**Background**

A municipal sewer authority surveys small sewers and ducts that nobody can enter. It needs a tethered, wheeled pipe inspection crawler with a camera that can be aimed. One framework tender will supply its own crews and those of neighbouring towns. Their depots already own the cable reels and repair equipment themselves with hand tools.

**Goals**

- Work in pipes of 300 mm bore and larger, and clear deposits and offset joints 15 mm high without grounding.
- Drive at 20 m/min or more, and tow the full tether, whose drag reaches 35 N on a level, wet pipe.
- Look square at the wall anywhere round the pipe, and at least 20° further back. Go once round a joint in 8 s or less, and keep turning the same way for any number of joints.
- Show the operator the tether behind when reversing.
- Warn of a hull leak before water does damage.
- Stop by itself within 1 s of losing the control link.

**Constraints**

- Volume: 200 a year.
- Mass: 12 kg at most, for one person to carry.
- It must pass a round manhole opening of 600 mm while hanging from its lifting point, with the camera in any position.
- Protection IP68, here one hour under 2 m of water, in sewage with grit.
- The lifting point, and the rear point for the tether's lanyard, must each hold 500 N. A dead crawler is dragged out backwards by the lanyard.
- The existing reel gives a floating 96 V DC through 200 m of tether. The line has 4.7 Ω there and back, carries data on the same pair, and trips at 3.5 A. The tether ends in a size 20, four-pin plug.
- Wearing parts and motors must be replaceable in a depot without special machines.

---

## What the pipe, the manhole and the reel fix

My mass budget is 8.2 kg. Adding up the groups gives about 9.4 kg, still to be weighed. I use 92 N of weight for strength and 80 N for grip.

- **Ground clearance.** The hull needs 44 mm below the axles. Wheels of 130 mm leave 65 − 44 = 21 mm. Wheels of 110 mm would leave 11 mm and ground on a 15 mm step.
- **Pipe.** At 197 mm overall width, the tyres' rounded shoulders touch a 300 mm pipe 93 mm from the middle. The pipe's centre then lies 3.9 + √(150² − 93²) = 122 mm above the tyres' lowest line.
- **Towing.** 35 N at 65 mm radius is 2.3 N m, or 1.1 N m a side.
- **Recovery.** Dragging up 30° on locked wheels, with a friction coefficient of 1, takes 92 × (0.50 + 0.87) = 126 N. The 500 N demand governs.
- **Power.** At 3 A the line loses 14 V, so 82 V and 245 W arrive. All motors at their limits must stay within that.

## Two choices that shape the machine

| Choice | Option | Result |
|---|---|---|
| Aiming | Pan about an upright axis, then tilt | With 180° of tilt it follows half a joint, then has to swing round |
| | **Roll about the pipe's direction, then tilt** | One steady roll follows the whole joint |
| Drive | One driven wheel a side | Half the weight grips: 35/40 needs a friction coefficient of 0.88 |
| | Four motors | Adds 1.2 kg of motors, against 0.35 kg for chains and sprockets; a lifted wheel's torque is lost |
| | **One motor a side, axles linked by chain** | All weight grips: 35/80 needs 0.44 |

## Four wheels from two motors

The two worm gearmotors lie end to end on the hull's centreline. One drives the left front axle and the other the right rear. Each gives 4 N m, with a limit of 6 N m, at 60 rpm. That is 2 × 4/0.065 = 123 N of pull and π × 0.13 × 60 = 24.5 m/min. The worms hold on a slope without a brake. The price is that a dead crawler's wheels stay locked.

A 04C chain on 16-tooth sprockets pulls 6/0.0163 = 370 N at the limit. An acetal shoe presses on its upper run, and two screws draw the shoe down 13 mm as the chain wears. A rail under the lower run keeps a slack chain off the floor screw.

Each axle runs in two 6001 bearings in a bolted carrier, so bearings and seals change on the bench. The gearbox hangs on the axle's stub. A torque arm in a rubber grommet stops it turning without forcing the axle out of line.

Steering is by different speeds left and right. The wheelbase of 215 mm exceeds the 163 mm track, so the crawler keeps its line well and turns only with wheel slip.

## The camera head

The roll motor gives 0.6 N m at 20 rpm. Gears of 19 and 36 teeth make that 1.1 N m and 63°/s. The head, about 0.3 kg at 45 mm or less from the axis, needs 0.13 N m plus seal friction. A 12-way slip ring allows endless roll.

A double-shaft servo tilts the head from 30° down to 150° up. It is rated 0.8 N m against a similar 0.13 N m. Upside down, the head would meet the lid, so beyond 95° of roll the controller stops the tilt at 125°.

The tilt axis lies 10 mm above the roll axis. The camera hangs 19 mm below the tilt axis, so with the head level its line of sight is only 9 mm off the roll axis.

## A hull that holds air

The hull is charged to 0.3 bar through a tank valve. Two metres of water press with 0.2 bar, so a leak blows outward and a pressure sensor reports the fall. The charge lifts the lid with 102 × 371 mm × 0.03 N/mm² = 1.1 kN, or 57 N for each of its 20 screws. A tyre pump on the same valve can give many times that, so a relief valve in the hull's left wall opens at 0.7 bar, or 132 N a screw, above the 1.3 × 343/283 − 1 = 0.58 bar of a hull filled at 10 °C and warmed to 70 °C. It is one more seat to keep free of grit. The tank valve's core, pressed in, lets the air out before lid or hatch is unscrewed. At each shaft that leaves the hull the lip seal faces the water, and an O-ring behind it holds the air.

## Lifting and dragging

The lifting bail is a 2 mm strip, too thin to carry 500 N in bending across its bridge. A 12 × 8 mm bar under the bridge does that: 500 × 105/4 over the 121 mm³ left by its rounded edges is 108 MPa, where 6061-T6 yields at 240. The strip's eyes see 250/10.4 = 24 MPa.

The rear bumper is a 5 × 25 mm strip with 14 mm holes for the lanyard. Pulled at the middle hole, it starts to yield near 230 MPa × 45.8 mm³ × 8/121 mm = 696 N with rigid legs, or about 630 N as its legs give. A 3 mm strip would take a permanent set from 230 × 16.5 × 8/119 = 255 N. Its screws have button heads, which with the strip fill 5 + 2.2 = 7.2 mm of the 9.5 mm between hull and tyres; cap heads would fill 9 mm.

## Materials and processes at 200 a year

| Pieces | Material | Process, and what it asks |
|---|---|---|
| Tub, lid, box, roll housing, camera body | 6061-T6 | Milled and anodised; inside corners rounded for the cutter. Welded sheet would still need its sealing faces milled |
| Wheel hubs, carriers | 6061-T6 | Turned; holes and keyways milled |
| Tyres | Natural rubber | Moulded, bonded to the hubs |
| Axles, roll shaft | 304 | Turned; seal tracks ground and hard-chromed |
| Cover, bail, bumpers, housing brackets | 304 | Laser-cut and bent; inside radius one thickness. The front bumper's bends lie as little as 4.5 mm apart, too close for a common V die, so it is pressed in a shaped one |
| Fork, tilt bracket, torque arms | 5052-H32 | Laser-cut and bent |
| Roll gears | 42CrMo4 | Hobbed; hubs smaller than the tooth roots |
| Chain shoes and rails | Acetal | Milled; sawn and drilled |
| Gaskets | NBR, silicone | Cut from sheet |

Motors, servo, slip ring, bearings, seals, chains, sprockets, power modules, the front camera's board and lens, and the rear camera are bought.

## Leads

The tether feeds a modem in a box on the lid, then a 24 V converter on the tub's floor, which cools it. A duct takes the head's leads from the box to the roll housing. Each kind of lead has its own number of ways, so plugs of different kinds cannot be swapped; those of the left and right drives can, and still need marks. Every feed to the head has its own fuse. At the head the leads are potted in a gland and clipped beside it, so they do not bend at the resin.

## Assembly and service

1. Fit the power modules, then the motors with loose arms. Bolt in the two driven axles' cartridges, and only then screw the arms down. The other two cartridges follow.
2. Fit posts, rails, chains and shoes.
3. Build box and boards on the lid, and close the lid.
4. Bracket on the roll unit, plug in its leads, and shut the hatch.
5. Fit head, cover, bail, bumpers and wheels.

The boards are reached by letting the air out at the tank valve, then removing the cover's six screws and the hatch's fourteen.

## Check against the brief

- **300 mm pipe:** met. The roll axis is 26 mm above the pipe's centre and the head reaches 75 mm from it, which leaves 49 mm.
- **15 mm obstacles:** met for grounding, 21 mm. The grip to climb them under the tether's full drag is still to be worked out.
- **20 m/min:** met, 24.5 m/min on the flat and 23.0 m/min in a 300 mm pipe, where the tyres run on their shoulders at 61.1 mm radius.
- **Towing 35 N:** the motors suffice; grip on greasy pipe is to be tested.
- **View:** met for the line of sight along the pipe, not yet across it. The roll axis lies off the pipe's centre, so the view of the side walls is up to asin(26/150) = 10° off square in a 300 mm pipe and 28° in a 600 mm one; the head needs a height adjustment, down as well as up, or the buyer has to say what is allowed. The axes reach 35° past square at every roll angle, and go once round in 6 s at 60°/s. At 20° past square the line of sight leaves the roll axis 55 mm ahead of the hull. It passes the front bumper's lower corners at 55 − 118 × tan 20° = 12 mm, so the bumper ends at 10 mm; one of 73 mm, nearly level with the camera, would cross it near the pipe's bottom. It passes the hull's own lower corners at 55 − 136 × tan 20° = 5.5 mm. Hull and bumper still fill nearly half of the picture there, so the head must move forward unless the buyer agrees to that; and so short a bumper doesn't guard the camera.
- **Rear view:** met, by a fixed camera 23 mm above the tether's socket.
- **Leak warning:** met for the hull. The camera head is outside the charged space and gives no warning.
- **Loss of link:** drives off after 0.5 s, but the stop within 1 s isn't shown: the run-down is to be timed, and the delay cut if it takes over 0.5 s.
- **12 kg:** met on the 9.4 kg estimate.
- **600 mm opening:** met. It hangs about 10° nose down and then covers at most 511 × 197 mm, a diagonal of 548 mm.
- **IP68, 2 m:** to be tested, the servo's case above all.
- **500 N, lifting:** met by calculation; to be proof-loaded.
- **500 N, lanyard:** met by calculation, as the 5 mm strip yields only near 630 N; to be tested.
- **Reel:** met. Drives and controller take at most (2 × 3.7 + 1.8) × 24 = 221 W; at 90% efficiency that is 245 W, or 3 A against the 3.5 A trip. The socket is size 20 with four pins.
- **Depot repair:** met for wheels, bearings, seals, chains and motors, with hand tools and a bearing puller. The servo changes as a set with gland and camera, as their leads are potted together.

One more weak spot, and a miss: the camera stands 69 mm ahead of the front bumper when level, and up to 82 mm when tilted, so it meets an obstacle first.

Before release a guard that turns with the head, outside its view, has to be worked out. The model doesn't have it yet.

design.py (build123d, millimetres) builds the pieces and their assembly, and ends with product, the parts list, where each made piece names the folder of its shop programs. Its other words: bodies: what moves as one, the first standing still; joins: how the copies of a body hold; joints: a tree, each at 0 in the pose drawn; holds_by: the pair that keeps a setting, or hand, or load; stops: copies that meet at the end of a range; couples: gears, screws, belts and cables; rolls: how it runs on the floor; cables: drawn only; order: each copy with the way it comes from, and how far; show: about six seconds of the product at work; along: threaded on before the wire is fixed; yearly: how many are made in a year; spec: the ratings, loads, sizes and flows of such a product; drives: what moves each axis; tools: tool points with their payload. Part 1 of 4:

FILE: design.py
"""Tethered pipe inspection crawler with a roll-and-tilt camera. X to its right, Y forward, Z up."""
import math

from build123d import *


# ---- Pose
ROLL_POSE, TILT_POSE = -3, 84
TILT_DOWN, TILT_UP = -30, 150
TILT_INVERTED, ROLL_UPRIGHT = 125, 95  # rolled further than this from upright, the controller keeps the head off the lid

# ---- Threads, fasteners and gaskets. A tapped hole is (diameter, length of screw in it).
PITCH = {2: 0.4, 2.5: 0.45, 3: 0.5, 4: 0.7, 5: 0.8}
CLEAR = {2: 2.4, 2.5: 2.9, 3: 3.4, 4: 4.5, 5: 5.5}
CAP_HEAD = {2: (3.8, 1.5), 2.5: (4.5, 2), 3: (5.5, 2.5), 4: (7, 3), 5: (8.5, 4)}  # ISO 4762: diameter, key
PAN_HEAD = {2: (4, 1.6), 2.5: (5, 2.1), 3: (5.6, 2.4), 4: (8, 3.1)}  # ISO 7045: diameter, height
BUTTON_HEAD = {3: (5.7, 1.65, 2), 4: (7.6, 2.2, 2.5), 5: (9.5, 2.75, 3)}  # ISO 7380: diameter, height, key
SUNK_HEAD = {2.5: (5.6, 1.5), 3: (6.72, 2)}  # ISO 10642: diameter, key
LOCK_NUT = {3: (5.5, 2.4, 4), 5: (8, 4.7, 6.2)}  # ISO 10511: across flats, hexagon, height
WASHER = {4: (4.3, 9, 0.8), 5: (5.3, 10, 1)}  # ISO 7089
LARGE_WASHER = {5: (5.3, 15, 1)}  # ISO 7093
M4_SPACER = (4.3, 8)
PANEL_NUT, FINE_PITCH, PANEL_PLAY = {8: (10, 2), 10: (12, 2)}, 0.75, 0.2  # across flats, height
GASKET, GASKET_SET = 1, 0.8  # as cut, and squeezed
LEAD_IN = 0.5
BEVEL = 0.6  # on the outer edges of tub, lid and roll housing
SHEET = 2  # fork, bail and tray

# ---- Wheels
WHEEL_R, WHEELBASE, WHEEL_FACE = 65, 215, 98.5
TYRE_W, TYRE_SIDE_R, TYRE_SHOULDER, TYRE_ROOT_R = 31, 54, (60.3, 4.5), 57.5  # shoulder: radius, and depth from the face
RIB_DEPTH, RIB_W, LUG_END_R, LUG_ROUND = 17, 4, 63.5, 2.5
LUGS, LUG_GAP = 21, 10.5  # a row, degrees
DISC_D, DISC_T, RIM_D, RIM_BORE, WEB_T = 97, 2, 93, 89, 3  # behind the face disc
BOSS_D, BOSS_L, AXLE_SEAT, WHEEL_HOLE, WHEEL_HOLE_DEPTH = 26, 20, 12, 9, 5.5

# ---- Tub; heights from the axles
TUB_L, TUB_W, TUB_TOP, TUB_BOTTOM, TUB_CORNER = 385, 116, 35, -44, 8
TUB_WALL, TUB_INNER_R, FLOOR_T, BAY_T, BAY_R = 9.5, 13, 8.5, 3.5, 10.5
BAY = (10, 128)  # thin floor on both sides of the middle rib
FLOOR = TUB_BOTTOM + FLOOR_T
PAD_H, PAD_Y, PAD_MIDDLE, PAD_WALL = 4, 6, 14, 39.5  # on the rib, under the tensioners: half their length, and the x of their edges
CORD, GROOVE_W, GROOVE_DEPTH, GROOVE_INSET = 2, 2.7, 1.5, 7.1  # lid seal
SPARE_HOLES = [(x, z) for x in (-23.5, 23.5) for z in (-9, -19, -29)]  # rear wall
M3_SHORT = (3, 4.5)
VALVE_Z, VALVE_THREAD, VALVE_HEXAGON, VALVE_STEM, VALVE_RING = -15, (8, 1, 8), (14, 4), (7.7, 11), 9  # fill valve in the right wall, relief valve in the left; thread: diameter, pitch, length
RELIEF_CAP = (10, 7)  # diameter, length

# ---- Lid
LID_T, LID_INSET, LID_PITCH, LID_END_PITCH, LID_RECESS, LID_RECESS_DEPTH = 8, 3.4, 50, 41, 7.4, 3.5
LID_SCREWS = [(s * (TUB_W / 2 - LID_INSET), k * LID_PITCH) for s in (-1, 1) for k in range(-3, 4)]
LID_SCREWS += [(k * LID_END_PITCH, s * (TUB_L / 2 - LID_INSET)) for s in (-1, 1) for k in (-1, 0, 1)]
LID_TAP = (3, 5.5)
LID_WINDOW = (40, -101, 38)  # width, from, to
LID_POCKETS, LID_POCKET_DEPTH, LID_R = [(66, 64, 180), (90, -180, -131)], 5.5, 8
DECK = WHEEL_R + TUB_TOP + LID_T

# ---- Axle cartridge; z outward from the tub's side
AXLE_D, JOURNAL, TRACK_D, COLLAR_D, STUB_D, STUB_FLAT = 12, 12.01, 11.96, 15.5, 10, 9  # journals k6; the bearings slip over the seals' track
B6001, B6901 = (12, 17.1, 28, 8), (12, 15.8, 24, 6)  # bore, inner ring, outside, width
SEAT_28, SEAT_24 = 28.01, 24.01  # H7: the outer rings slide in by hand, and lie between a shoulder and a circlip
SEAL_D, SEAL_W, SEAL_SEAT = 22, 7, 7.3  # DIN 3760 AS 12 x 22 x 7, its sprung lip toward the water
SPIGOT_D, SPIGOT_L, CARRIER_D, CARRIER_T, NOSE_D, NOSE_L, CARRIER_PCD = 38, 15.5, 62, 4, 33, 19.5, 52
OUTER_BEARING, INNER_BEARING = -0.5, -12.5  # their inner faces
CLIP_28, CLIP_24, CLIP_T, CLIP_SLOT = (29.4, 2.9, 4.8), (25.2, 2.6, 4.4), 1.2, 1.3  # DIN 472: groove, width, lugs
CLIP_12, CLIP_12_T, CLIP_12_SLOT = 11.5, 1, 1.1  # DIN 471
LAND_D, AXLE_RING_Z, RING_CORD, RING_GROOVE_W, AXLE_RING_GROOVE = 12.3, 10.1, 1.5, 2, 14.6  # a greased O-ring behind each seal holds the hull's air
FACE_RING, FACE_RING_DEPTH = 41, 1.15
CARRIER_TAP, WHEEL_TAP = (4, 6), (5, 9.5)
KEY_B, KEY_L, KEY_SHAFT, KEY_HUB = 4, 10, 2.5, 1.8  # DIN 6885 A
WHEEL_Z = WHEEL_FACE - TUB_W / 2
AXLE_END = WHEEL_Z - BOSS_L + AXLE_SEAT
AXLE_TAIL, STUB_END = -32.5, -66
KEYS_Z = (AXLE_END - 1.2 - KEY_L / 2, -22)

# ---- Roller chains 04C, 84 links
CHAIN_PITCH, CHAIN_H, ROLLER_D, CHAIN_PIN_D = 6.35, 6, 3.3, 2.3
CHAIN_INNER, CHAIN_OUTER, CHAIN_W = (3.1, 4.8), (4.9, 6.4), 7.9  # between and over the plates; over the pins
SPROCKET_TEETH, SPROCKET_D, SPROCKET_T, SPROCKET_HUB, SPROCKET_L, SPACER_D, SPACER_L = 16, 35.7, 2.8, 25, 15, 16, 2
RUN_LINKS, WRAP_LINKS, SLOPE_LINKS = 16, 9, 8  # in half a run, round a sprocket, and from there down to the tensioner
PITCH_R = CHAIN_PITCH / 2 / math.sin(math.pi / SPROCKET_TEETH)
CHAIN_LAG = math.degrees(math.asin((WHEELBASE / 2 - (RUN_LINKS + 0.5) * CHAIN_PITCH) / PITCH_R))  # from under the axle to the first seated roller
CHAIN_X = TUB_W / 2 + INNER_BEARING - SPACER_L - SPROCKET_L + SPROCKET_T / 2
WRAP_END = math.radians(WRAP_LINKS * 360 / SPROCKET_TEETH - CHAIN_LAG)  # from under the axle to the last seated roller
SLOPE_RUN = WHEELBASE / 2 + PITCH_R * math.sin(WRAP_END) - (RUN_LINKS - SLOPE_LINKS + 0.5) * CHAIN_PITCH
SLOPE_DROP = math.sqrt((SLOPE_LINKS * CHAIN_PITCH) ** 2 - SLOPE_RUN ** 2)

# ---- A tensioner for each chain; x from the robot's middle, heights from the axles
TENSIONER_L, TENSIONER_W, TENSIONER_T, TENSIONER_R, TENSIONER_CORNER = 120, 12, 12, 8, 3.5
TENSIONER_Z = -PITCH_R * math.cos(WRAP_END) - SLOPE_DROP + CHAIN_H / 2  # on a new chain
TENSIONER_ARM, TENSIONER_HOLES, TENSIONER_RECESS = (4, 48), [(10, 0), (43.5, 0)], (7.5, 1.5)
PILLAR_FOOT, PILLAR_TOP, PILLAR_D, PILLAR_BASE = FLOOR + PAD_H, -4, 6, 8  # the posts' tops stop the shoe clear of the lower run
PILLAR_STUD, PILLAR_RELIEF, PILLAR_TAP, PILLAR_SLOT = (4, 7), (3, 1.2), (4, 19.5), (1.2, 1.5)  # relief: diameter, width; slot: width, depth
RAIL_Z, RAIL_W, RAIL_T, RAIL_R = -24, 12, 3, 1.2
SPRING_D, SPRING_WIRE, SPRING_COILS, SPRING_FREE = 8.4, 1, 11, 35  # 10 N on a new chain, 40 N on a worn one
SPRING_L = TENSIONER_Z - RAIL_Z - RAIL_T

# ---- Drive motors; y along the robot, z toward their wheel
GEARBOX_H, GEARBOX_W, GEARBOX_NOSE, GEARBOX_TAIL, MOTOR_D, MOTOR_L, MOTOR_NECK = 40, 33, 18, 40, 42, 58, 2
GEARBOX_HOLES = [(x, y) for x in (-14, 14) for y in (9, -33)]
SLEEVE_D, SLEEVE_COLLAR, SLEEVE_COLLAR_L = 14, 18, 8
MOTOR_LEAD = (MOTOR_D / 2 + 3.5, -92, 4)
MOUNT_FOOT, MOUNT_SCREW_Z, MOUNT_TAIL, MOUNT_TAIL_TOP = -39, -30.5, WHEELBASE / 2 + 10, -17
MOUNT_GROMMET, MOUNT_SLEEVE = (8, 12, 16, 2), 5  # bore, hole, flange, its thickness; the sleeve sets the squeeze
MOUNT_SOLE = FLOOR + (MOUNT_SLEEVE - SHEET) / 2
TIE_Y, TIE_W, TIE_T, HARNESS_W, HARNESS_H = -21.5, 3.6, 1, 21, 4
MOUNT_TAP = (4, 5.2)

# ---- Power modules on the floor
MODULE_BASE, DRIVER_Y, CONVERTER_Y, FUSES_Y = 1.5, 152, -162.5, -137
CONVERTER, CONVERTER_SCREW = (58, 37, 20), 34  # quarter brick
FUSES, FUSES_SCREW, FUSE_PLACES = (48, 12, 20), 29, (-20, 15.5, 20.5)
DRIVER, DRIVER_X, DRIVER_SCREW = (36, 24, 18), 20, 16
MODULE_SCREWS = [(s * x, y) for x, y in ((CONVERTER_SCREW, CONVERTER_Y), (FUSES_SCREW, FUSES_Y)) for s in (-1, 1)]
MODULE_SCREWS += [(s * DRIVER_X, DRIVER_Y + e * DRIVER_SCREW) for s in (-1, 1) for e in (-1, 1)]
MOUNT_SCREWS = [(s * MOUNT_SCREW_Z, 0) for s in (-1, 1)]
PILLARS = [(s * x, y) for s in (-1, 1) for x, y in TENSIONER_HOLES]

# ---- Electronics box and its cover
BOX_L, BOX_W, BOX_H, BOX_Y, BOX_R = 185, 68, 49.2, -36.5, 3
BOX_SIDE, BOX_REAR, BOX_FRONT, BOX_INNER_R, BOX_BOSS_R = 3.5, 10, 7.5, 8.5, 4
BOX_LIP, HATCH_T, HATCH_PLAY, HATCH_TAP = 2.5, 2.2, 0.3, (2.5, 5)  # the hatch lies under the cover, behind the rear wall's lip
HATCH_RIB, HATCH_RIB_W, HATCH_RIB_H = (51, -74, 82.5, 12), 5, 4  # width, from, to, radius
BOX_STEP = HATCH_T + GASKET_SET
BOX_ENDS, BOX_BOSSES = (-86, 88.5), [(x, y) for x in (-30, 30) for y in (-47, -1, 44)]
BOX_SCREWS = BOX_BOSSES + [(x, y) for x in (-30, 30) for y in BOX_ENDS]  # from below and from above
HATCH_SCREWS = BOX_SCREWS + [(x, y) for x in (-11, 11) for y in BOX_ENDS]
BOX_TAP, BOX_Z = (3, 7.2), DECK + GASKET_SET
SOCKET_Z, REAR_CAMERA_Z = 125, 148
FLANGE_W, FLANGE_T, FLANGE_R, FLANGE_PITCH, SOCKET_D, SOCKET_L, SOCKET_TAIL = 27, 2.5, 3, 21, 20, 15.5, 16
FLANGE_SCREWS = [(x * FLANGE_PITCH / 2, y * FLANGE_PITCH / 2) for x in (-1, 1) for y in (-1, 1)]
FLANGE_TAP, FLANGE_HOLE = (3, 4.7), 16
DUST_CAP_D, DUST_CAP_L, DUST_CAP_RIM, DUST_CAP_TAB = 26.5, 13.5, 2.5, (6, 5)  # tab: width, height
REAR_CAMERA_D, REAR_CAMERA_T, REAR_CAMERA_COLLAR = 18, 3.3, (16, 1)
REAR_CAMERA_THREAD, REAR_CAMERA_L, REAR_CAMERA_RECESS = 10, 16, 13.8
COVER_L, COVER_W, COVER_H, COVER_T, COVER_Y, COVER_FLANGE, COVER_R = 192, 80, 52, 1.2, -37, 10, 5
COVER_SCREWS = [(x, 7.5 + k * 70) for x in (-44.5, 44.5) for k in (-1, 0, 1)]
COVER_TAP = (3, 4.8)

# ---- Boards in the box
TRAY_W, TRAY_L, TRAY_Y, TRAY_SLOT = 50, 160, -32, (38, 9, -63)
TRAY_SCREWS, TRAY_TAP = [(x, y) for x in (-14, 14) for y in (-107, 44)], (3, 4)
BOARD_T, STANDOFF_D, STANDOFF_L = 1.6, 4.2, 8
CONTROLLER, CONTROLLER_Y = (50, 96), -9
CONTROLLER_HOLES = [(x, y) for x in (-20.5, 20.5) for y in (-43.5, 43.5)]
MODEM, MODEM_Y, MODEM_POST = (48, 32), -85, 15  # the video encoder has the same outline, and stands on the posts
MODEM_SOCKET, MODEM_SOCKET_Y = (30, 7, 7), 13  # a row that opens to each end
MODEM_HOLES = [(x, y) for x in (-20, 20) for y in (-12, 12)]
STANDOFFS = [(x, y + CONTROLLER_Y) for x, y in CONTROLLER_HOLES] + [(x, y + MODEM_Y) for x, y in MODEM_HOLES]
BOARD_Z = DECK + STANDOFF_L
PLUG_H = 8
PLUGS = {"supply": (-11, -43), "encoder": (6, -43), "left drive": (-20.5, -30), "right drive": (20.5, -30),
         "roll motor": (20.5, 31), "home": (-20.5, 31), "servo": (-8, 34), "camera": (7, 34)}

# ---- Roll unit; z rearward from the housing's front face
ROLL_Y, ROLL_Z = 176, 147.5
HOUSING_W, HOUSING_H, HOUSING_L, HOUSING_R, CAP_T = 62, 51, 101.2, 4, 7
ROOM_W, ROOM_H, ROOM_R, FRONT_WALL = 48, 39, 10.5, 5
CAP_SCREWS = [(x, y) for x in (-26, 0, 26) for y in (-22.5, 22.5)]
CAP_TAP, CAP_RECESS, CAP_RECESS_DEPTH, CAP_Z = (2.5, 5), 5, 2.8, HOUSING_L + GASKET_SET
BRACKET_T, BRACKET_W, BRACKET_H, BRACKET_FOOT, BRACKET_Y, BRACKET_R = 1.5, 40, 55.5, 13.5, 130, 3
BRACKET_SCREWS = [(y, z) for y in (-15, 15) for z in (-7, 7)]
FOOT_SCREWS = [(8.3, y) for y in (-15, 15)]
DUCT_D, DUCT_Z = 20, 144
DUCT_SPIGOT, DUCT_BORE, DUCT_GROOVE, CAP_WAY = 18, 12, 15.6, 16  # the plugs pass the bore
DUCT_GAP = ROLL_Y - CAP_Z - CAP_T - GASKET_SET - BOX_Y - BOX_L / 2
DUCT_L, DUCT_PILOT = DUCT_GAP + BOX_FRONT, CAP_T + GASKET_SET
ROLL_BOSS_D, ROLL_BOSS_OUT = 29, 1
BLOCK_Z, BLOCK_END, BLOCK_PLAY = FRONT_WALL + GASKET_SET, 34.5, 0.25
BLOCK_SCREWS = [(x, y) for x in (-18.5, 18.5) for y in (13, -13)]
POSTS, POST_L, POST_STUD, BLOCK_TAP = BLOCK_SCREWS[:3], 12, 6, (3, 6.2)
ROLL_SEAL_Z, ROLL_RING_Z, ROLL_BEARINGS, ROLL_RELIEF = SEAL_SEAT - ROLL_BOSS_OUT, 8.2, (10.5, 25.5), (20, 0.5)
SHAFT_FRONT, SHAFT_REAR, SHAFT_BORE, SHAFT_COLLAR, SHAFT_FLAT = -18, 48, 7, 14.5, 5
GLAND_SEAT, SHAFT_SLOT = (9, 5), (7.2, 3)  # in the shaft's nose and tail: width, depth
MODULE, GEAR_TEETH, PINION_TEETH, BACKLASH, GEAR_FACE, GEAR_L, GEAR_Z = 0.6, 36, 19, 0.05, 5, 10, 35
GEAR_HUB, PINION_HUB, PINION_BORE, MAGNET_D, MAGNET_T = 18, 9.5, 4, 3, 1
GEAR_SCREW = (GEAR_FACE + GEAR_L) / 2
PINION_ANGLE, GEAR_CENTRES = -34, MODULE * (GEAR_TEETH + PINION_TEETH) / 2
PLATE_Z, PLATE_T, PLATE_PLAY = BLOCK_END + POST_L, 3, 0.3
ROLL_MOTOR_D, ROLL_MOTOR_L, ROLL_GEARBOX_L, ROLL_MOTOR_BOSS, ROLL_MOTOR_SCREW, ROLL_MOTOR_SHAFT = 20, 46, 21, 7, 7.5, 14
ROLL_MOTOR_FLAT, ROLL_ENCODER_L = 7.7, 5
SLIP_RING_D, SLIP_RING_L, SLIP_RING_EAR, SLIP_RING_EAR_T, SLIP_ROTOR_D, SLIP_ROTOR_L = 12.5, 20, 10, 1.5, 5, 4.5
TUBE_D, TUBE_L, TUBE_END, TANG_D, TANG_W, TANG_L = 6.8, 50, PLATE_Z + PLATE_T - 0.5, 11, 7, 3.5  # from the rotor to the head's socket
HALL, HALL_SCREW, HALL_WAY, GROMMET_HOLE = (-12.5, 0), (-18, 0), (-12.5, 9), 5

# ---- Hub and fork; z forward from the hub's rear face
HUB_GAP, HUB_D, HUB_L, HUB_STEP_D, HUB_STEP_T, HUB_FLANGE_D, HUB_FLANGE_T = 1.5, 30, 12, 44, 2.5, 52, 4.5
HUB_END, HUB_WAY, HUB_CHAMFER = HUB_L + HUB_STEP_T + HUB_FLANGE_T, 10, 1
CLAMP_L, CLAMP_H, CLAMP_GAP, CLAMP_SCREW, CLAMP_SEAT, CLAMP_RECESS, CLAMP_TAP = 11, 26.8, 0.6, 9.5, 5, 6, (3, 5)
FORK_BOLTS = [(x, y) for x in (-9.5, 9.5) for y in (-16.5, 16.5)]
FORK_W, FORK_ARM, FORK_LOBE, FORK_REACH, TILT_RISE = 62, 20, 31, 27.5, 10
HORN_D, HORN_T, HORN_PCD, HORN_HUB, HORN_HOLE, HORN_RECESS = 20, 3, 14, 9, 6, 2.5  # standard 25-tooth disc horn

# ---- Gland and connector of the head; z forward from the fork's face
GLAND_D, GLAND_L, GLAND_BORE, GLAND_W, GLAND_T, GLAND_TOP, GLAND_R, GLAND_TAP = 8.95, 9, 5.5, 21, 2, 11.5, 2, (3, 4)
GLAND_BOSS, GLAND_H, GLAND_BEVEL = 9, 5, 1.2  # the bevel faces the servo at full down-tilt
GLAND_WELL, GLAND_WELL_DEPTH, GLAND_WAY = 15, 4.5, 3.5
GLAND_SCREWS = [(x, 7.5) for x in (-6.5, 6.5)]
GLAND_RING, GLAND_RING_Z, GLAND_GROOVE = (7, 1), -7, (7.4, 1.4)
INSERT_D, INSERT_NOSE, INSERT_KEY, INSERT_TAIL = 6.5, (5, 5), 1.2, 2.5  # 12-way M8 inserts; nose: diameter, length
HEAD_PLUG_L, HEAD_SOCKET_L = 3, 9
WIRE_D, WIRES_D, HEAD_CABLE_D, CORES_D = 1.2, 2.6, 3, 3.5  # one of the servo's wires, the three together, the camera's lead, all cores
P_CLIP_X, P_CLIP_W, P_CLIP_T, P_CLIP_REACH, P_CLIP_GRIP = 14.5, 6, 1, 7, 0.1
P_CLIP_SCREWS = [(s * P_CLIP_X, P_CLIP_REACH) for s in (-1, 1)]
LEAD_Z, WIRES_Z = (P_CLIP_T + (d - P_CLIP_GRIP) / 2 for d in (HEAD_CABLE_D, WIRES_D))

# ---- Servo and camera; z along the line of sight, y up
SERVO_W, SERVO_L, SERVO_T, SERVO_NOSE, SERVO_LEAD_X = 39, 40, 20, 10, 4
SERVO_SEAM, SERVO_CORNER = 12, 2.5
EAR_Y, EAR_R, EAR_ROOT, EAR_HOLE, EAR_PCD = -20, 9, 24, 6, 12
CAMERA_W, CAMERA_H, CAMERA_R, CAMERA_Y, CAMERA_Z = 54, 37, 5, -19, 19
BACK_T, BODY_L, BEZEL_T, FRONT_GASKET, FRONT_GASKET_SET, THIN_GASKET, THIN_GASKET_SET = 4, 21, 1.5, 1.5, 1.3, 0.5, 0.4
BODY_Z = BACK_T + THIN_GASKET_SET
LENS_HOLE, LAMP_HOLE, LAMPS = 18, 9, [(x, y) for x in (-18, 18) for y in (-6, 6)]
BEZEL_SCREWS = [(s * x, e * y) for x, y in ((24, 15.3), (9, 16.2)) for s in (-1, 1) for e in (-1, 1)]
BACK_SCREWS, BACK_RECESS = [(s * x, e * y) for x, y in ((24.7, 10), (15, 16.2)) for s in (-1, 1) for e in (-1, 1)], (5, 2)
BASE_SCREWS = [(x, y) for x in (-6, 6) for y in (-15.3, 15.3)]
CAMERA_TAP, BEZEL_TAP = (2, 5.6), (2, 5.2)
CAMERA_ROOM, GLASS, GLASS_T, GLASS_PLAY = (44, 24.6, 4), (47, 27.6, 5), 2, 0.2  # width, height, radius
SEAT_T, SEAT_SET = 1.5, 1.2  # the window seals on its underside
REBATE_DEPTH = GLASS_T + SEAT_SET
CAMERA_WEB_Z, CAMERA_WEB_T, LENS_D, LENS_WAY, LAMP_WAY, LAMP_WAY_X = 12, 3, 14, 15, 6.5, 18.5
SENSOR, SENSOR_T, SENSOR_POST, SENSOR_SOCKET_X = (24, 22), 1, 6, 5
SENSOR_SCREWS = [(x, y) for x in (-9.5, 9.5) for y in (-8.5, 8.5)]
LAMP_BOARD, LAMP_BOARD_T, LAMP_SCREWS = (43.4, 24, 4), 1, [(-12, 0), (12, 0)]
HOOD_D, HOOD_T, HOOD_SET = 19, 4, BODY_L - GLASS_T - CAMERA_WEB_Z - CAMERA_WEB_T - LAMP_BOARD_T
ELBOW_X, ELBOW_D, ELBOW_H, ELBOW_THREAD, ELBOW_THREAD_L = -7, 12, 8, 8, 6.8
ELBOW_STUB, ELBOW_STUB_D, ELBOW_WAY, ELBOW_RING, ELBOW_RECESS = 8, 5, 5, (8, 1), (10.6, 0.8)

# ---- Bail
PIVOT_Z, PLATE_W, PLATE_BOTTOM, PLATE_CROWN, PLATE_TOP, PLATE_R = 130, 30, -60.5, -4, 11, 4
PLATE_SCREWS, PLATE_TAP = [(y, z) for y in (-10, 10) for z in (-35, -55)], (4, 5.2)
BAIL_W, BAIL_REACH = 12.5, 74
BUSH_BORE, BUSH_D, BUSH_L = 5.1, 7, 1.9
BAIL_SPAN = TUB_W - 2 * WASHER[5][2]
GRIP_L, GRIP_W, GRIP_T, GRIP_R, GRIP_SCREW = 105, 12, 8, 1.5, 40.5
GRIP_EDGE = (BAIL_REACH - SHEET - GRIP_T + GRIP_R, GRIP_W / 2 - GRIP_R)  # rests on the cover
BAIL_REST = math.degrees(math.asin((DECK + COVER_H - PIVOT_Z + GRIP_R) / math.hypot(*GRIP_EDGE)) + math.atan2(GRIP_EDGE[1], GRIP_EDGE[0]))

# ---- Bumpers
BUMPER_T = 1.5
REAR_T, REAR_H, REAR_OUT, REAR_LAP, REAR_HOLE, REAR_HOLE_PITCH = 5, 25, 22.5, 22, 14, 40  # thick enough for the recovery pull
REAR_SCREW_Y, REAR_SCREW_Z, REAR_TAP = 17.5, (-8, 0, 8), (4, 7)
FRONT_H, FRONT_W, FRONT_OUT, FRONT_CORNER, FRONT_FOOT, FRONT_Z = 30, 60, 10, 4, 12, -17  # ends behind the camera's line of sight at 20 degrees past square
FRONT_SCREWS = [(x, z) for x in (-37, 37) for z in (-10, 0, 10)]

UP = (Align.CENTER, Align.CENTER, Align.MIN)
DOWN = (Align.CENTER, Align.CENTER, Align.MAX)


# ================================================================ Features that many pieces share

def polar(radius, degrees):
    return radius * math.cos(math.radians(degrees)), radius * math.sin(math.radians(degrees))


def circle_of(diameter, count, start):
    return [polar(diameter / 2, start + k * 360 / count) for k in range(count)]


def face_at(origin, normal):
    """A place on a face, its z out of the metal."""
    return Plane(origin, z_dir=normal).location


def thread_depth(tap):
    return tap[1] + 1.5 * PITCH[tap[0]]


def drill_depth(tap):
    return tap[1] + 3 * PITCH[tap[0]]


def bored(diameter, depth):
    Cylinder(diameter / 2, depth, align=DOWN, mode=Mode.SUBTRACT)


def tapped(tap):
    bored(tap[0], thread_depth(tap))
    bored(tap[0] - PITCH[tap[0]], drill_depth(tap))


def led_in(diameter):
    Cone(diameter / 2 - LEAD_IN, diameter / 2 + LEAD_IN, 2 * LEAD_IN, align=DOWN, mode=Mode.SUBTRACT)


def section_of(points):
    """Half the section of a round piece, from (radius, z)."""
    with BuildSketch(Plane.XZ) as section:
        with BuildLine():
            Polyline(*points, close=True)
        make_face()
    return section.sketch


def bent(path, thickness):
    """The section of a bent strip in XZ, from the corners of its middle line; the inside radius is one thickness."""
    with BuildSketch(Plane.XZ) as section:
        with BuildLine():
            FilletPolyline(*path, radius=1.5 * thickness)
        trace(line_width=thickness)
    return section.sketch


def mirrored(half):
    return [(-x, z) for x, z in half[::-1]] + half


def rounded(width, length, radius, holes=(), centre=(0, 0)):
    """A rounded rectangle with holes, each (places, diameter)."""
    with BuildSketch() as flat:
        with Locations(centre):
            RectangleRounded(width, length, radius)
        for places, diameter in holes:
            with Locations(*places):
                Circle(diameter / 2, mode=Mode.SUBTRACT)
    return flat.sketch


def span(width, start, end, radius):
    return rounded(width, abs(end - start), radius, centre=(0, (start + end) / 2))


def cut_flat(outline, thickness, opening=None):
    with BuildPart() as piece:
        extrude(outline, amount=thickness)
        if opening:
            extrude(opening, amount=thickness, mode=Mode.SUBTRACT)
    return piece.part


# ================================================================ Standard parts

def shank(d, length):
    return [(0, -length), (0.38 * d, -length), (d / 2, 0.12 * d - length), (d / 2, 0)]


def socket(top, key, depth):
    with BuildSketch(Plane.XY.offset(top)) as hexagon:
        RegularPolygon(key / 2, 6, major_radius=False)
    extrude(hexagon.sketch, amount=-depth, mode=Mode.SUBTRACT)


def make_cap_screw(d, length):
    head, key = CAP_HEAD[d]
    with BuildPart() as screw:
        revolve(section_of([*shank(d, length), (head / 2, 0), (head / 2, 0.9 * d), (head / 2 - 0.09 * d, d), (0, d)]), Axis.Z)
        socket(d, key, 0.55 * d)
    return screw.part


def domed(d, length, head, rim, top, height):
    with BuildSketch(Plane.XZ) as section:
        with BuildLine():
            Polyline((top / 2, height), (0, height), *shank(d, length), (head / 2, 0), (head / 2, rim))
            RadiusArc((head / 2, rim), (top / 2, height), -0.55 * head)
        make_face()
    return section.sketch


def make_button_screw(d, length):
    head, height, key = BUTTON_HEAD[d]
    with BuildPart() as screw:
        revolve(domed(d, length, head, 0.15 * height, 1.25 * key, height), Axis.Z)
        socket(height, key, 0.65 * height)
    return screw.part


def make_pan_screw(d, length):
    head, height = PAN_HEAD[d]
    with BuildPart() as screw:
        revolve(domed(d, length, head, 0.45 * height, 0.58 * head, height), Axis.Z)
        with Locations((0, 0, height)):
            Box(head / 2, head / 8, height / 2, align=DOWN, mode=Mode.SUBTRACT)
            Box(head / 8, head / 2, height / 2, align=DOWN, mode=Mode.SUBTRACT)
    return screw.part


def make_sunk_screw(d, length):
    head, key = SUNK_HEAD[d]
    with BuildPart() as screw:
        revolve(section_of([*shank(d, length)[:3], (d / 2, (d - head) / 2), (head / 2, 0), (0, 0)]), Axis.Z)
        socket(0, key, 0.37 * d)
    return screw.part


def make_set_screw(d, length):
    with BuildPart() as screw:
        revolve(section_of([*shank(d, length), (0, 0)]), Axis.Z)
        socket(0, d / 2, 0.39 * d)
    return screw.part


def make_lock_nut(d):
    flats, hexagon, height = LOCK_NUT[d]
    with BuildPart() as nut:
        with BuildSketch():
            RegularPolygon(flats / 2, 6, major_radius=False)
        extrude(amount=hexagon)
        Cylinder(0.47 * flats, height, align=UP)
        chamfer(nut.edges().sort_by(Axis.Z)[-1], 0.4)
        Hole(d / 2)
    return nut.part


def make_panel_nut(d):
    flats, height = PANEL_NUT[d]
    with BuildPart() as nut:
        with BuildSketch():
            RegularPolygon(flats / 2, 6, major_radius=False)
        extrude(amount=height)
        Hole(d / 2)
    return nut.part


def make_grommet(bore, hole, flange, flange_t, panel):
    """The middle of its panel lies on z = 0."""
    with BuildPart() as grommet:
        Cylinder(hole / 2, panel)
        with Locations(*[(0, 0, s * (panel + flange_t) / 2) for s in (-1, 1)]):
            Cylinder(flange / 2, flange_t)
        Hole(bore / 2)
    return grommet.part


def make_p_clip(d):
    """Screwed shut on a cable along y; its two legs lie on z = 0."""
    loop = d - P_CLIP_GRIP
    with BuildPart() as clip:
        with BuildSketch(Plane.XZ):
            Rectangle(P_CLIP_REACH + P_CLIP_W / 2, 2 * P_CLIP_T, align=Align.MIN)
            with Locations((0, P_CLIP_T + loop / 2)):
                Circle(loop / 2 + P_CLIP_T)
                Circle(loop / 2, mode=Mode.SUBTRACT)
        extrude(amount=P_CLIP_W / 2, both=True)
        fillet(clip.edges().filter_by(Axis.Z).group_by(Axis.X)[-1], 0.4 * P_CLIP_W)
        with Locations((P_CLIP_REACH, 0)):
            Hole(1.6)
    return clip.part


def make_ring(bore, outside, width):
    with BuildPart() as ring:
        Cylinder(outside / 2, width, align=UP)
        Hole(bore / 2)
    return ring.part


def make_inner_ring(size):
    return make_ring(size[0], size[1], size[3])


def make_outer_ring(size):
    """With its balls and shields."""
    with BuildPart() as ring:
        Cylinder(size[2] / 2, size[3], align=UP)
        chamfer(ring.edges().filter_by(GeomType.CIRCLE), 0.3)
        Hole(size[1] / 2 + 0.3)
    return ring.part


def make_o_ring(bore, cord):
    with BuildPart() as ring:
        Torus((bore + cord) / 2, cord / 2)
    return ring.part


def make_shaft_seal():
    """Its closed back lies on z = 0, and pressure from +z shuts its main lip; both lips press on the shaft, and its rubber case on the seat."""
    r, out = AXLE_D / 2 - 0.1, SEAL_D / 2 + 0.1
    with BuildPart() as seal:
        revolve(section_of([(out - 0.3, 0), (out, 0.7), (out, SEAL_W - 0.7), (out - 0.3, SEAL_W), (out - 1.3, SEAL_W), (out - 1.4, 2), (r + 2.2, 2),
                            (r + 2.6, 6.6), (r + 1.6, 6.6), (r, 5), (r + 1.4, 1.6), (r, 0.7), (r, 0.3), (r + 1.5, 0)]), Axis.Z)
    return seal.part


def make_bore_circlip(size):
    groove, width, lug = size
    with BuildPart() as ring:
        with BuildSketch():
            Circle(groove / 2)
            with Locations((0, -0.2 * width)):
                Circle(groove / 2 - 0.8 * width, mode=Mode.SUBTRACT)
            with Locations((0, -groove / 2)):
                Rectangle(13, 2 * lug + 1.4)
                Rectangle(5.3, groove, mode=Mode.SUBTRACT)
            Circle(groove / 2, mode=Mode.INTERSECT)
            with Locations((-4.5, 3.6 - groove / 2), (4.5, 3.6 - groove / 2)):
                Circle(1, mode=Mode.SUBTRACT)
        extrude(amount=CLIP_T)
    return ring.part


def make_shaft_circlip():
    with BuildPart() as ring:
        with BuildSketch():
            with Locations((0, 0.4)):
                Circle(CLIP_12 / 2 + 1.4)
            with Locations((0, -6)):
                Rectangle(10, 6)
            Circle(CLIP_12 / 2 + 3.3, mode=Mode.INTERSECT)
            Circle(CLIP_12 / 2, mode=Mode.SUBTRACT)
            Rectangle(3.3, 20, align=(Align.CENTER, Align.MAX), mode=Mode.SUBTRACT)
            with Locations((-3.3, -6.6), (3.3, -6.6)):
                Circle(0.85, mode=Mode.SUBTRACT)
        extrude(amount=CLIP_12_T)
    return ring.part


def make_key():
    with BuildPart() as key:
        with BuildSketch():
            SlotOverall(KEY_L, KEY_B)
        extrude(amount=KEY_B)
    return key.part


def make_hexagon_standoff(d, length, stud, flats, depth):
    with BuildPart() as post:
        with BuildSketch():
            RegularPolygon(flats / 2, 6, major_radius=False)
        extrude(amount=length)
        Cylinder(d / 2, stud, align=DOWN)
        with Locations((0, 0, length)):
            bored(d, depth)
    return post.part


# ================================================================ Chassis

def tub_outline():
    with BuildSketch() as flat:
        Rectangle(TUB_W, TUB_L)
        chamfer(flat.vertices().group_by(Axis.Y)[-1], TUB_CORNER)
        fillet(flat.vertices().group_by(Axis.Y)[0], TUB_CORNER)
    return flat.sketch


def tub_room(inset=TUB_WALL):
    return rounded(TUB_W - 2 * inset, TUB_L - 2 * inset, TUB_INNER_R + TUB_WALL - inset)


def tub_floor():
    """The room's floor, round a pad in its middle and one at each wall."""
    with BuildSketch() as flat:
        for s in (-1, 1):
            add(span(TUB_W - 2 * TUB_WALL, s * PAD_Y, s * (TUB_L / 2 - TUB_WALL), TUB_INNER_R))
        Rectangle(2 * PAD_WALL, 4 * PAD_Y)
        RectangleRounded(2 * PAD_MIDDLE, 2 * PAD_Y, 4, mode=Mode.SUBTRACT)
    return flat.sketch


def tub_bays():
    return [span(TUB_W - 2 * TUB_WALL - 1, s * BAY[0], s * BAY[1], BAY_R) for s in (-1, 1)]


def tub_side_holes():
    """(y, z) of the tapped holes in each side wall, by their kind."""
    return [([(s * WHEELBASE / 2 + y, z) for s in (-1, 1) for y, z in circle_of(CARRIER_PCD, 4, 45)], CARRIER_TAP),
            ([(y, PIVOT_Z - WHEEL_R + z) for y, z in PLATE_SCREWS], PLATE_TAP),
            ([(REAR_SCREW_Y - TUB_L / 2, z) for z in REAR_SCREW_Z], REAR_TAP)]


def tub_end_holes():
    """(x, z) and the end, front 1 or rear -1."""
    return [(x, FRONT_Z + z, 1) for x, z in FRONT_SCREWS] + [(x, z, -1) for x, z in SPARE_HOLES]


def make_tub():
    top = Pos(Z=TUB_TOP)
    with BuildPart() as tub:
        extrude(top * tub_outline(), amount=TUB_BOTTOM - TUB_TOP)
        chamfer(tub.edges().filter_by(Plane.XY), BEVEL)
        extrude(top * tub_room(), amount=PILLAR_FOOT - TUB_TOP, mode=Mode.SUBTRACT)
        extrude(Pos(Z=PILLAR_FOOT) * tub_floor(), amount=-PAD_H, mode=Mode.SUBTRACT)
        for bay in tub_bays():
            extrude(Pos(Z=FLOOR) * bay, amount=BAY_T - FLOOR_T, mode=Mode.SUBTRACT)
        groove = tub_room(GROOVE_INSET - GROOVE_W / 2) - tub_room(GROOVE_INSET + GROOVE_W / 2)
        extrude(top * groove, amount=-GROOVE_DEPTH, mode=Mode.SUBTRACT)
        with Locations(*[(x, y, TUB_TOP) for x, y in LID_SCREWS]):
            tapped(LID_TAP)
        for places, z, tap in ((MOUNT_SCREWS, FLOOR, MOUNT_TAP), (MODULE_SCREWS, FLOOR, M3_SHORT), (PILLARS, PILLAR_FOOT, PILLAR_STUD)):
            with Locations(*[(x, y, z) for x, y in places]):
                tapped(tap)
        with Locations(*[face_at((s * TUB_W / 2, e * WHEELBASE / 2, 0), (s, 0, 0)) for s in (-1, 1) for e in (-1, 1)]):
            bored(SPIGOT_D, TUB_WALL)
            led_in(SPIGOT_D)
        for places, tap in tub_side_holes():
            with Locations(*[face_at((s * TUB_W / 2, y, z), (s, 0, 0)) for s in (-1, 1) for y, z in places]):
                tapped(tap)
        with Locations(*[face_at((x, e * TUB_L / 2, z), (0, e, 0)) for x, z, e in tub_end_holes()]):
            tapped(M3_SHORT)
        with Locations(*[face_at((s * TUB_W / 2, 0, VALVE_Z), (s, 0, 0)) for s in (-1, 1)]):
            bored(VALVE_THREAD[0], TUB_WALL)
    return tub.part


def make_fill_valve():
    """Schrader valve, through which the hull is charged to 0.3 bar; its hexagon seats on the wall, round an O-ring."""
    with BuildPart() as valve:
        with BuildSketch():
            RegularPolygon(VALVE_HEXAGON[0] / 2, 6, major_radius=False, rotation=30)
        extrude(amount=VALVE_HEXAGON[1])
        Cylinder(VALVE_RING / 2 + RING_CORD + 0.2, FACE_RING_DEPTH, align=UP, mode=Mode.SUBTRACT)
        Cylinder(VALVE_STEM[0] / 2, VALVE_HEXAGON[1] + VALVE_STEM[1], align=UP)
        Cylinder(VALVE_THREAD[0] / 2, VALVE_THREAD[2], align=DOWN)
        Cylinder(VALVE_THREAD[0] / 2, FACE_RING_DEPTH, align=UP)
        Hole(1.5)  # the core is left out
    return valve.part


def make_relief_valve():
    """Lets air out at 0.7 bar through the holes in its cap; drawn shut. It seats on the wall like the fill valve."""
    with BuildPart() as valve:
        with BuildSketch():
            RegularPolygon(VALVE_HEXAGON[0] / 2, 6, major_radius=False, rotation=30)
        extrude(amount=VALVE_HEXAGON[1])
        Cylinder(VALVE_RING / 2 + RING_CORD + 0.2, FACE_RING_DEPTH, align=UP, mode=Mode.SUBTRACT)
        Cylinder(VALVE_THREAD[0] / 2, FACE_RING_DEPTH, align=UP)
        Cylinder(VALVE_THREAD[0] / 2, VALVE_THREAD[2], align=DOWN)
        with Locations((0, 0, VALVE_HEXAGON[1])):
            Cylinder(RELIEF_CAP[0] / 2, RELIEF_CAP[1], align=UP)
        chamfer(valve.edges().sort_by(Axis.Z)[-1], 0.8)
        with Locations((0, 0, VALVE_HEXAGON[1] + RELIEF_CAP[1] / 2)):
            Cylinder(1, 2 * RELIEF_CAP[0], rotation=(90, 0, 0), mode=Mode.SUBTRACT)
        with Locations(face_at((0, 0, -VALVE_THREAD[2]), (0, 0, -1))):
            bored(3, VALVE_THREAD[2] + VALVE_HEXAGON[1])
    return valve.part


def make_valve_cap():
    """Its sealing floor lies on z = 0."""
    with BuildPart() as cap:
        with Locations((0, 0, 3)):
            Cylinder(VALVE_STEM[0] / 2 + 1.2, VALVE_STEM[1], align=DOWN)
        fillet(cap.edges().sort_by(Axis.Z)[-1], 2)
        bored(VALVE_STEM[0], VALVE_STEM[1])
    return cap.part


def make_lid_seal():
    with BuildPart() as seal:
        path = tub_room(GROOVE_INSET).wire()
        with BuildSketch(Plane(path @ 0, z_dir=path % 0)):
            Circle(CORD / 2)
        sweep(path=path)
    return seal.part


def lid_outline():
    with BuildSketch() as flat:
        Rectangle(TUB_W, TUB_L)
        chamfer(flat.vertices(), TUB_CORNER)
    return flat.sketch


def lid_top_holes():
    return [([(x, y + COVER_Y) for x, y in COVER_SCREWS], COVER_TAP), (TRAY_SCREWS, TRAY_TAP),
            ([(s * (HOUSING_W / 2 + x), BRACKET_Y + y) for s in (-1, 1) for x, y in FOOT_SCREWS], M3_SHORT)]


def make_lid():
    with BuildPart() as lid:
        extrude(lid_outline(), amount=LID_T)
        chamfer(lid.edges().filter_by(Plane.XY), BEVEL)
        extrude(span(*LID_WINDOW, LID_R), amount=LID_T, mode=Mode.SUBTRACT)
        for pocket in LID_POCKETS:
            extrude(span(*pocket, LID_R), amount=LID_POCKET_DEPTH, mode=Mode.SUBTRACT)
        with Locations(*[(x, y, LID_T) for x, y in LID_SCREWS]):
            CounterBoreHole(CLEAR[3] / 2, LID_RECESS / 2, LID_RECESS_DEPTH, LID_T)
            led_in(LID_RECESS)
        with Locations(*[(x, y + BOX_Y, LID_T) for x, y in BOX_SCREWS]):
            bored(CLEAR[3], LID_T)
        for places, tap in lid_top_holes():
            with Locations(*[(x, y, LID_T) for x, y in places]):
                tapped(tap)
    return lid.part


REAR_PATH = mirrored([((TUB_W + REAR_T) / 2, REAR_OUT - REAR_T / 2), ((TUB_W + REAR_T) / 2, -REAR_LAP)])


def make_rear_bumper():
    """The tether's lanyard hooks into its holes."""
    with BuildPart() as bumper:
        extrude(bent(REAR_PATH, REAR_T), amount=REAR_H / 2, both=True)
        with Locations(*[(k * REAR_HOLE_PITCH, 0, REAR_OUT) for k in (-1, 0, 1)]):
            bored(REAR_HOLE, REAR_T)
        with Locations(*[face_at((0, y, -REAR_SCREW_Y), (1, 0, 0)) for y in REAR_SCREW_Z]):
            Hole(CLEAR[4] / 2)
    return bumper.part


FRONT_PATH = mirrored([((FRONT_W - BUMPER_T) / 2 - FRONT_CORNER, FRONT_OUT - BUMPER_T / 2), ((FRONT_W - BUMPER_T) / 2, FRONT_OUT - BUMPER_T / 2 - FRONT_CORNER),
                       ((FRONT_W - BUMPER_T) / 2, BUMPER_T / 2), (FRONT_W / 2 + FRONT_FOOT, BUMPER_T / 2)])


def make_front_bumper():
    with BuildPart() as bumper:
        extrude(bent(FRONT_PATH, BUMPER_T), amount=FRONT_H / 2, both=True)
        with Locations(*[(x, y, BUMPER_T) for x, y in FRONT_SCREWS]):
            bored(CLEAR[3], BUMPER_T)
    return bumper.part


def make_bail_plate():
    with BuildPart() as plate:
        with BuildSketch() as flat:
            with Locations((0, PLATE_CROWN)):
                Rectangle(PLATE_W, PLATE_CROWN - PLATE_BOTTOM, align=(Align.CENTER, Align.MAX))
            fillet(flat.vertices().group_by(Axis.Y)[0], PLATE_R)
            with Locations((0, PLATE_CROWN)):
                Circle(PLATE_TOP - PLATE_CROWN)
            Circle(WASHER[5][0] / 2, mode=Mode.SUBTRACT)
            with Locations(*PLATE_SCREWS):
                Circle(CLEAR[4] / 2, mode=Mode.SUBTRACT)
        extrude(amount=SHEET)
    return plate.part


BAIL_PATH = mirrored([((BAIL_SPAN - SHEET) / 2, BAIL_REACH - SHEET / 2), ((BAIL_SPAN - SHEET) / 2, -BAIL_W / 2)])


def make_bail():
    with BuildPart() as bail:
        extrude(bent(BAIL_PATH, SHEET), amount=BAIL_W / 2, both=True)
        with BuildSketch(Plane.YZ):
            Rectangle(2 * BAIL_W, BAIL_W, align=(Align.CENTER, Align.MAX))
            Circle(BAIL_W / 2, mode=Mode.SUBTRACT)
            Circle(BUSH_D / 2 + 0.15)
        extrude(amount=BAIL_SPAN, both=True, mode=Mode.SUBTRACT)
        with Locations((-GRIP_SCREW, 0, BAIL_REACH), (GRIP_SCREW, 0, BAIL_REACH)):
            bored(CLEAR[4], SHEET)
    return bail.part


def make_pivot_bush():
    return make_ring(BUSH_BORE, BUSH_D, BUSH_L)


def make_grip():
    with BuildPart() as grip:
        with BuildSketch(Plane.YZ):
            RectangleRounded(GRIP_W, GRIP_T, GRIP_R)
        extrude(amount=GRIP_L / 2, both=True)
        with Locations((-GRIP_SCREW, 0, GRIP_T / 2), (GRIP_SCREW, 0, GRIP_T / 2)):
            bored(4, GRIP_T)
    return grip.part

# ================================================================ Wheels and their drive

HUB_OUTSIDE = [(RIM_D / 2 - LEAD_IN, -TYRE_W), (RIM_D / 2, LEAD_IN - TYRE_W), (RIM_D / 2, -DISC_T), (DISC_D / 2, -DISC_T), (DISC_D / 2, 0)]
HUB_SEAT = [(AXLE_D / 2 + LEAD_IN, -BOSS_L), (AXLE_D / 2, LEAD_IN - BOSS_L), (AXLE_D / 2, AXLE_SEAT - BOSS_L)]


def hub_keyway():
    with BuildSketch() as slot:
        with Locations(((AXLE_D / 2 + KEY_HUB) / 2, 0)):
            SlotCenterToCenter(AXLE_D / 2 + KEY_HUB, KEY_B + 0.04)
    return slot.sketch


def make_wheel_hub():
    """Its face lies on z = 0."""
    with BuildPart() as hub:
        revolve(section_of([(0, 0), (0, AXLE_SEAT - BOSS_L), *HUB_SEAT[::-1], (BOSS_D / 2, -BOSS_L), (BOSS_D / 2, -WEB_T),
                            (RIM_BORE / 2, -WEB_T), (RIM_BORE / 2, -TYRE_W), *HUB_OUTSIDE]), Axis.Z)
        CounterBoreHole(CLEAR[5] / 2, WHEEL_HOLE / 2, WHEEL_HOLE_DEPTH, BOSS_L)
        extrude(Pos(Z=-BOSS_L) * hub_keyway(), amount=AXLE_SEAT, mode=Mode.SUBTRACT)
    return hub.part


def make_tyre():
    """Two staggered rows of lugs beside a middle rib, which lies on z = 0. The outer shoulder is round, to run on a pipe's wall."""
    face, back, rib, bond = RIB_DEPTH, RIB_DEPTH - TYRE_W, RIB_W / 2, 0.05
    with BuildPart() as tyre:
        with BuildSketch(Plane.XZ) as section:
            with BuildLine():
                Polyline((TYRE_SIDE_R, face), (DISC_D / 2 + bond, face), (DISC_D / 2 + bond, face - DISC_T), (RIM_D / 2 + bond, face - DISC_T),
                         (RIM_D / 2 + bond, back), (LUG_END_R, back))
                TangentArc((WHEEL_R, 0), (LUG_END_R, back), tangent=(0, -1))
                Line((WHEEL_R, 0), (WHEEL_R, rib))
                ThreePointArc((WHEEL_R, rib), (TYRE_SHOULDER[0], face - TYRE_SHOULDER[1]), (TYRE_SIDE_R, face))
            make_face()
            fillet(section.vertices().group_by(Axis.Y)[0].sort_by(Axis.X)[-1], LUG_ROUND)
        revolve(axis=Axis.Z)
        for s, edge, root in ((-1, back - 1, TYRE_ROOT_R - 2), (1, face + 1, TYRE_SIDE_R + 0.2)):
            gap = section_of([(TYRE_ROOT_R, s * (rib + 0.2)), (WHEEL_R + 1, s * (rib + 0.2)), (WHEEL_R + 1, edge), (root, edge)])
            revolve([(Rot(Z=(k + s / 4) * 360 / LUGS) * gap).face() for k in range(LUGS)], Axis.Z, LUG_GAP, mode=Mode.SUBTRACT)
    return tyre.part


CARRIER_SPIGOT = [(SPIGOT_D / 2 - LEAD_IN, -SPIGOT_L), (SPIGOT_D / 2 - 0.02, LEAD_IN - SPIGOT_L), (SPIGOT_D / 2 - 0.02, 0), (CARRIER_D / 2, 0)]
CARRIER_NOSE = [(NOSE_D / 2 - 1, NOSE_L), (NOSE_D / 2, NOSE_L - 1), (NOSE_D / 2, CARRIER_T), (CARRIER_D / 2, CARRIER_T)]
BEARING_STOP = OUTER_BEARING + B6001[3]
CARRIER_SEAT = [(SEAT_28 / 2 + LEAD_IN, -SPIGOT_L), (SEAT_28 / 2, LEAD_IN - SPIGOT_L), (SEAT_28 / 2, BEARING_STOP),
                (SEAL_D / 2, BEARING_STOP), (SEAL_D / 2, BEARING_STOP + 0.5), (LAND_D / 2, BEARING_STOP + 0.5)]
CARRIER_SEAL = [(SEAL_D / 2 + LEAD_IN, NOSE_L), (SEAL_D / 2, NOSE_L - LEAD_IN), (SEAL_D / 2, NOSE_L - SEAL_SEAT), (LAND_D / 2, NOSE_L - SEAL_SEAT)]
FACE_GROOVE = (FACE_RING - 0.6, FACE_RING + 3.8)


def make_carrier():
    with BuildPart() as carrier:
        revolve(section_of([*CARRIER_SPIGOT, *CARRIER_NOSE[::-1], *CARRIER_SEAL, *CARRIER_SEAT[::-1]]), Axis.Z)
        with Locations((0, 0, INNER_BEARING)):
            bored(CLIP_28[0], CLIP_SLOT)
        with Locations((0, 0, AXLE_RING_Z + RING_GROOVE_W / 2)):
            bored(AXLE_RING_GROOVE, RING_GROOVE_W)
        with BuildSketch():
            Circle(FACE_GROOVE[1] / 2)
            Circle(FACE_GROOVE[0] / 2, mode=Mode.SUBTRACT)
        extrude(amount=FACE_RING_DEPTH, mode=Mode.SUBTRACT)
        with Locations(*[(x, y, CARRIER_T) for x, y in circle_of(CARRIER_PCD, 4, 45)]):
            bored(CLEAR[4], CARRIER_T)
    return carrier.part


AXLE_OUTER = [(AXLE_D / 2 - 0.9, AXLE_END), (TRACK_D / 2, AXLE_END - 1), (TRACK_D / 2, BEARING_STOP + 1),
              (JOURNAL / 2, BEARING_STOP + 0.5), (JOURNAL / 2, OUTER_BEARING), (COLLAR_D / 2, OUTER_BEARING)]
CLIP_12_Z = INNER_BEARING - SPACER_L - SPROCKET_L


def axle_inner(driven):
    stub = [(STUB_D / 2 - 2 * LEAD_IN, STUB_END), (STUB_D / 2 - 0.02, STUB_END + 3 * LEAD_IN), (STUB_D / 2 - 0.02, AXLE_TAIL)] if driven else []
    return [*stub, (AXLE_D / 2 - LEAD_IN, AXLE_TAIL), (TRACK_D / 2, AXLE_TAIL + LEAD_IN), (TRACK_D / 2, INNER_BEARING - 1),
            (JOURNAL / 2, INNER_BEARING - 0.5), (JOURNAL / 2, INNER_BEARING + B6001[3]), (COLLAR_D / 2, INNER_BEARING + B6001[3])]


def axle_keyway(z):
    with BuildSketch(Plane.YZ.offset(AXLE_D / 2 - KEY_SHAFT)) as slot:
        with Locations((0, z)):
            SlotOverall(KEY_L, KEY_B, rotation=90)
    return slot.sketch


def make_axle(driven):
    inner = axle_inner(driven)
    with BuildPart() as axle:
        revolve(section_of([(0, inner[0][1]), *inner, *AXLE_OUTER[::-1], (0, AXLE_END)]), Axis.Z)
        with BuildSketch(Plane.XY.offset(CLIP_12_Z)):
            Circle(AXLE_D)
            Circle(CLIP_12 / 2, mode=Mode.SUBTRACT)
        extrude(amount=-CLIP_12_SLOT, mode=Mode.SUBTRACT)
        for z in KEYS_Z:
            extrude(axle_keyway(z), amount=KEY_B, mode=Mode.SUBTRACT)
        with Locations((0, 0, AXLE_END)):
            tapped(WHEEL_TAP)
        if driven:
            with Locations((STUB_FLAT - STUB_D / 2, 0, AXLE_TAIL - 0.5)):
                Box(STUB_D, STUB_D, AXLE_TAIL - STUB_END, align=(Align.MIN, Align.CENTER, Align.MAX), mode=Mode.SUBTRACT)
    return axle.part


def make_drive_axle():
    return make_axle(True)


def make_chain_axle():
    return make_axle(False)


def sprocket_gap():
    """Between two teeth, on +x: the roller's seat, and a flank that follows the next roller's swing."""
    seat, flank = 0.505 * ROLLER_D, CHAIN_PITCH - 0.505 * ROLLER_D
    with BuildSketch() as gap:
        with Locations((PITCH_R, 0)):
            Rectangle(CHAIN_PITCH, CHAIN_PITCH, align=(Align.MIN, Align.CENTER))
        with Locations(*[polar(PITCH_R, s * 360 / SPROCKET_TEETH) for s in (-1, 1)]):
            Circle(flank - 0.05, mode=Mode.SUBTRACT)
        with Locations((PITCH_R, 0)):
            Circle(seat)
    return gap.sketch


def make_sprocket():
    """The end of its hub lies on z = 0, and its keyway under a tooth."""
    teeth, root, side = SPROCKET_T - SPROCKET_L, SPROCKET_D / 2 - CHAIN_PITCH / 2, 0.13 * CHAIN_PITCH
    with BuildPart() as sprocket:
        revolve(section_of([(AXLE_D / 2, 0), (SPROCKET_HUB / 2, 0), (SPROCKET_HUB / 2, teeth), (root, teeth), (SPROCKET_D / 2, teeth - side),
                            (SPROCKET_D / 2, side - SPROCKET_L), (root, -SPROCKET_L), (AXLE_D / 2, -SPROCKET_L)]), Axis.Z)
        gap = sprocket_gap()
        extrude([(Rot(Z=(k + 0.5) * 360 / SPROCKET_TEETH) * gap).face() for k in range(SPROCKET_TEETH)], amount=SPROCKET_L, dir=(0, 0, -1), mode=Mode.SUBTRACT)
        Box(AXLE_D / 2 + KEY_HUB, KEY_B + 0.03, SPROCKET_L, align=(Align.MIN, Align.CENTER, Align.MAX), mode=Mode.SUBTRACT)
    return sprocket.part


def make_sprocket_spacer():
    return make_ring(AXLE_D + 0.1, SPACER_D, SPACER_L)


def chain_links():
    """The middle of each link. The lower run is straight, and the upper one dips under the tensioner."""
    wrap = [Vector(WHEELBASE / 2, 0) + Vector(polar(PITCH_R, k * 360 / SPROCKET_TEETH - 90 - CHAIN_LAG)) for k in range(WRAP_LINKS + 1)]
    slope = [wrap[-1] - Vector(SLOPE_RUN, SLOPE_DROP) * (k + 1) / SLOPE_LINKS for k in range(SLOPE_LINKS)]
    pins = [*[Vector((k + 0.5) * CHAIN_PITCH, wrap[0].Y) for k in range(RUN_LINKS)], *wrap, *slope,
            *[slope[-1] - Vector((k + 1) * CHAIN_PITCH, 0) for k in range(RUN_LINKS - SLOPE_LINKS)]]
    pins += [Vector(-pin.X, pin.Y) for pin in pins[::-1]]
    return [Pos((a + b) / 2) * Rot(Z=math.degrees(math.atan2(b.Y - a.Y, b.X - a.X))) for a, b in zip(pins, pins[1:] + pins[:1])]


def chain_link(inner):
    """An inner link with its rollers, or an outer one with its pins."""
    between, over = CHAIN_INNER if inner else CHAIN_OUTER
    with BuildPart() as link:
        with BuildSketch(Plane.XY.offset(between / 2), Plane.XY.offset(-over / 2)):
            SlotCenterToCenter(CHAIN_PITCH, CHAIN_H)
        extrude(amount=(over - between) / 2)
        with GridLocations(CHAIN_PITCH, 0, 2, 1):
            if inner:
                Cylinder(ROLLER_D / 2, between)
                Hole(CHAIN_PIN_D / 2 + 0.04)
            else:
                Cylinder(CHAIN_PIN_D / 2, CHAIN_W)
    return link.part.solid()


def make_chain():
    links = chain_link(False), chain_link(True)
    return Part(Compound([links[k % 2].moved(place) for k, place in enumerate(chain_links())]).wrapped)


def tensioner_outline():
    with BuildSketch() as flat:
        with Locations((CHAIN_X, 0)):
            Rectangle(TENSIONER_W, TENSIONER_L)
        with Locations((TENSIONER_ARM[0], 0)):
            Rectangle(TENSIONER_ARM[1] - TENSIONER_ARM[0], TENSIONER_W, align=(Align.MIN, Align.CENTER))
        fillet([v for v in flat.vertices() if abs(v.Y) < TENSIONER_W], TENSIONER_CORNER)
    return flat.sketch


def make_tensioner():
    """A shoe that lies on a chain's upper run, on z = 0. Two screws draw it down 13 against their springs, which takes up 1.5% of wear."""
    with BuildPart() as shoe:
        extrude(tensioner_outline(), amount=TENSIONER_T)
        ends = shoe.edges().filter_by(Axis.X).group_by(Axis.Z)[0].sort_by(Axis.Y)
        fillet([ends[0], ends[-1]], TENSIONER_R)
        with Locations(*[(x, y, TENSIONER_T) for x, y in TENSIONER_HOLES]):
            CounterBoreHole(CLEAR[4] / 2, TENSIONER_RECESS[0] / 2, TENSIONER_RECESS[1], TENSIONER_T)
    return shoe.part


PILLAR_L = PILLAR_TOP - PILLAR_FOOT
PILLAR_UPPER = [(PILLAR_D / 2 - 0.3, PILLAR_L), (PILLAR_D / 2, PILLAR_L - 0.3), (PILLAR_D / 2, RAIL_Z - PILLAR_FOOT), (PILLAR_BASE / 2, RAIL_Z - PILLAR_FOOT)]
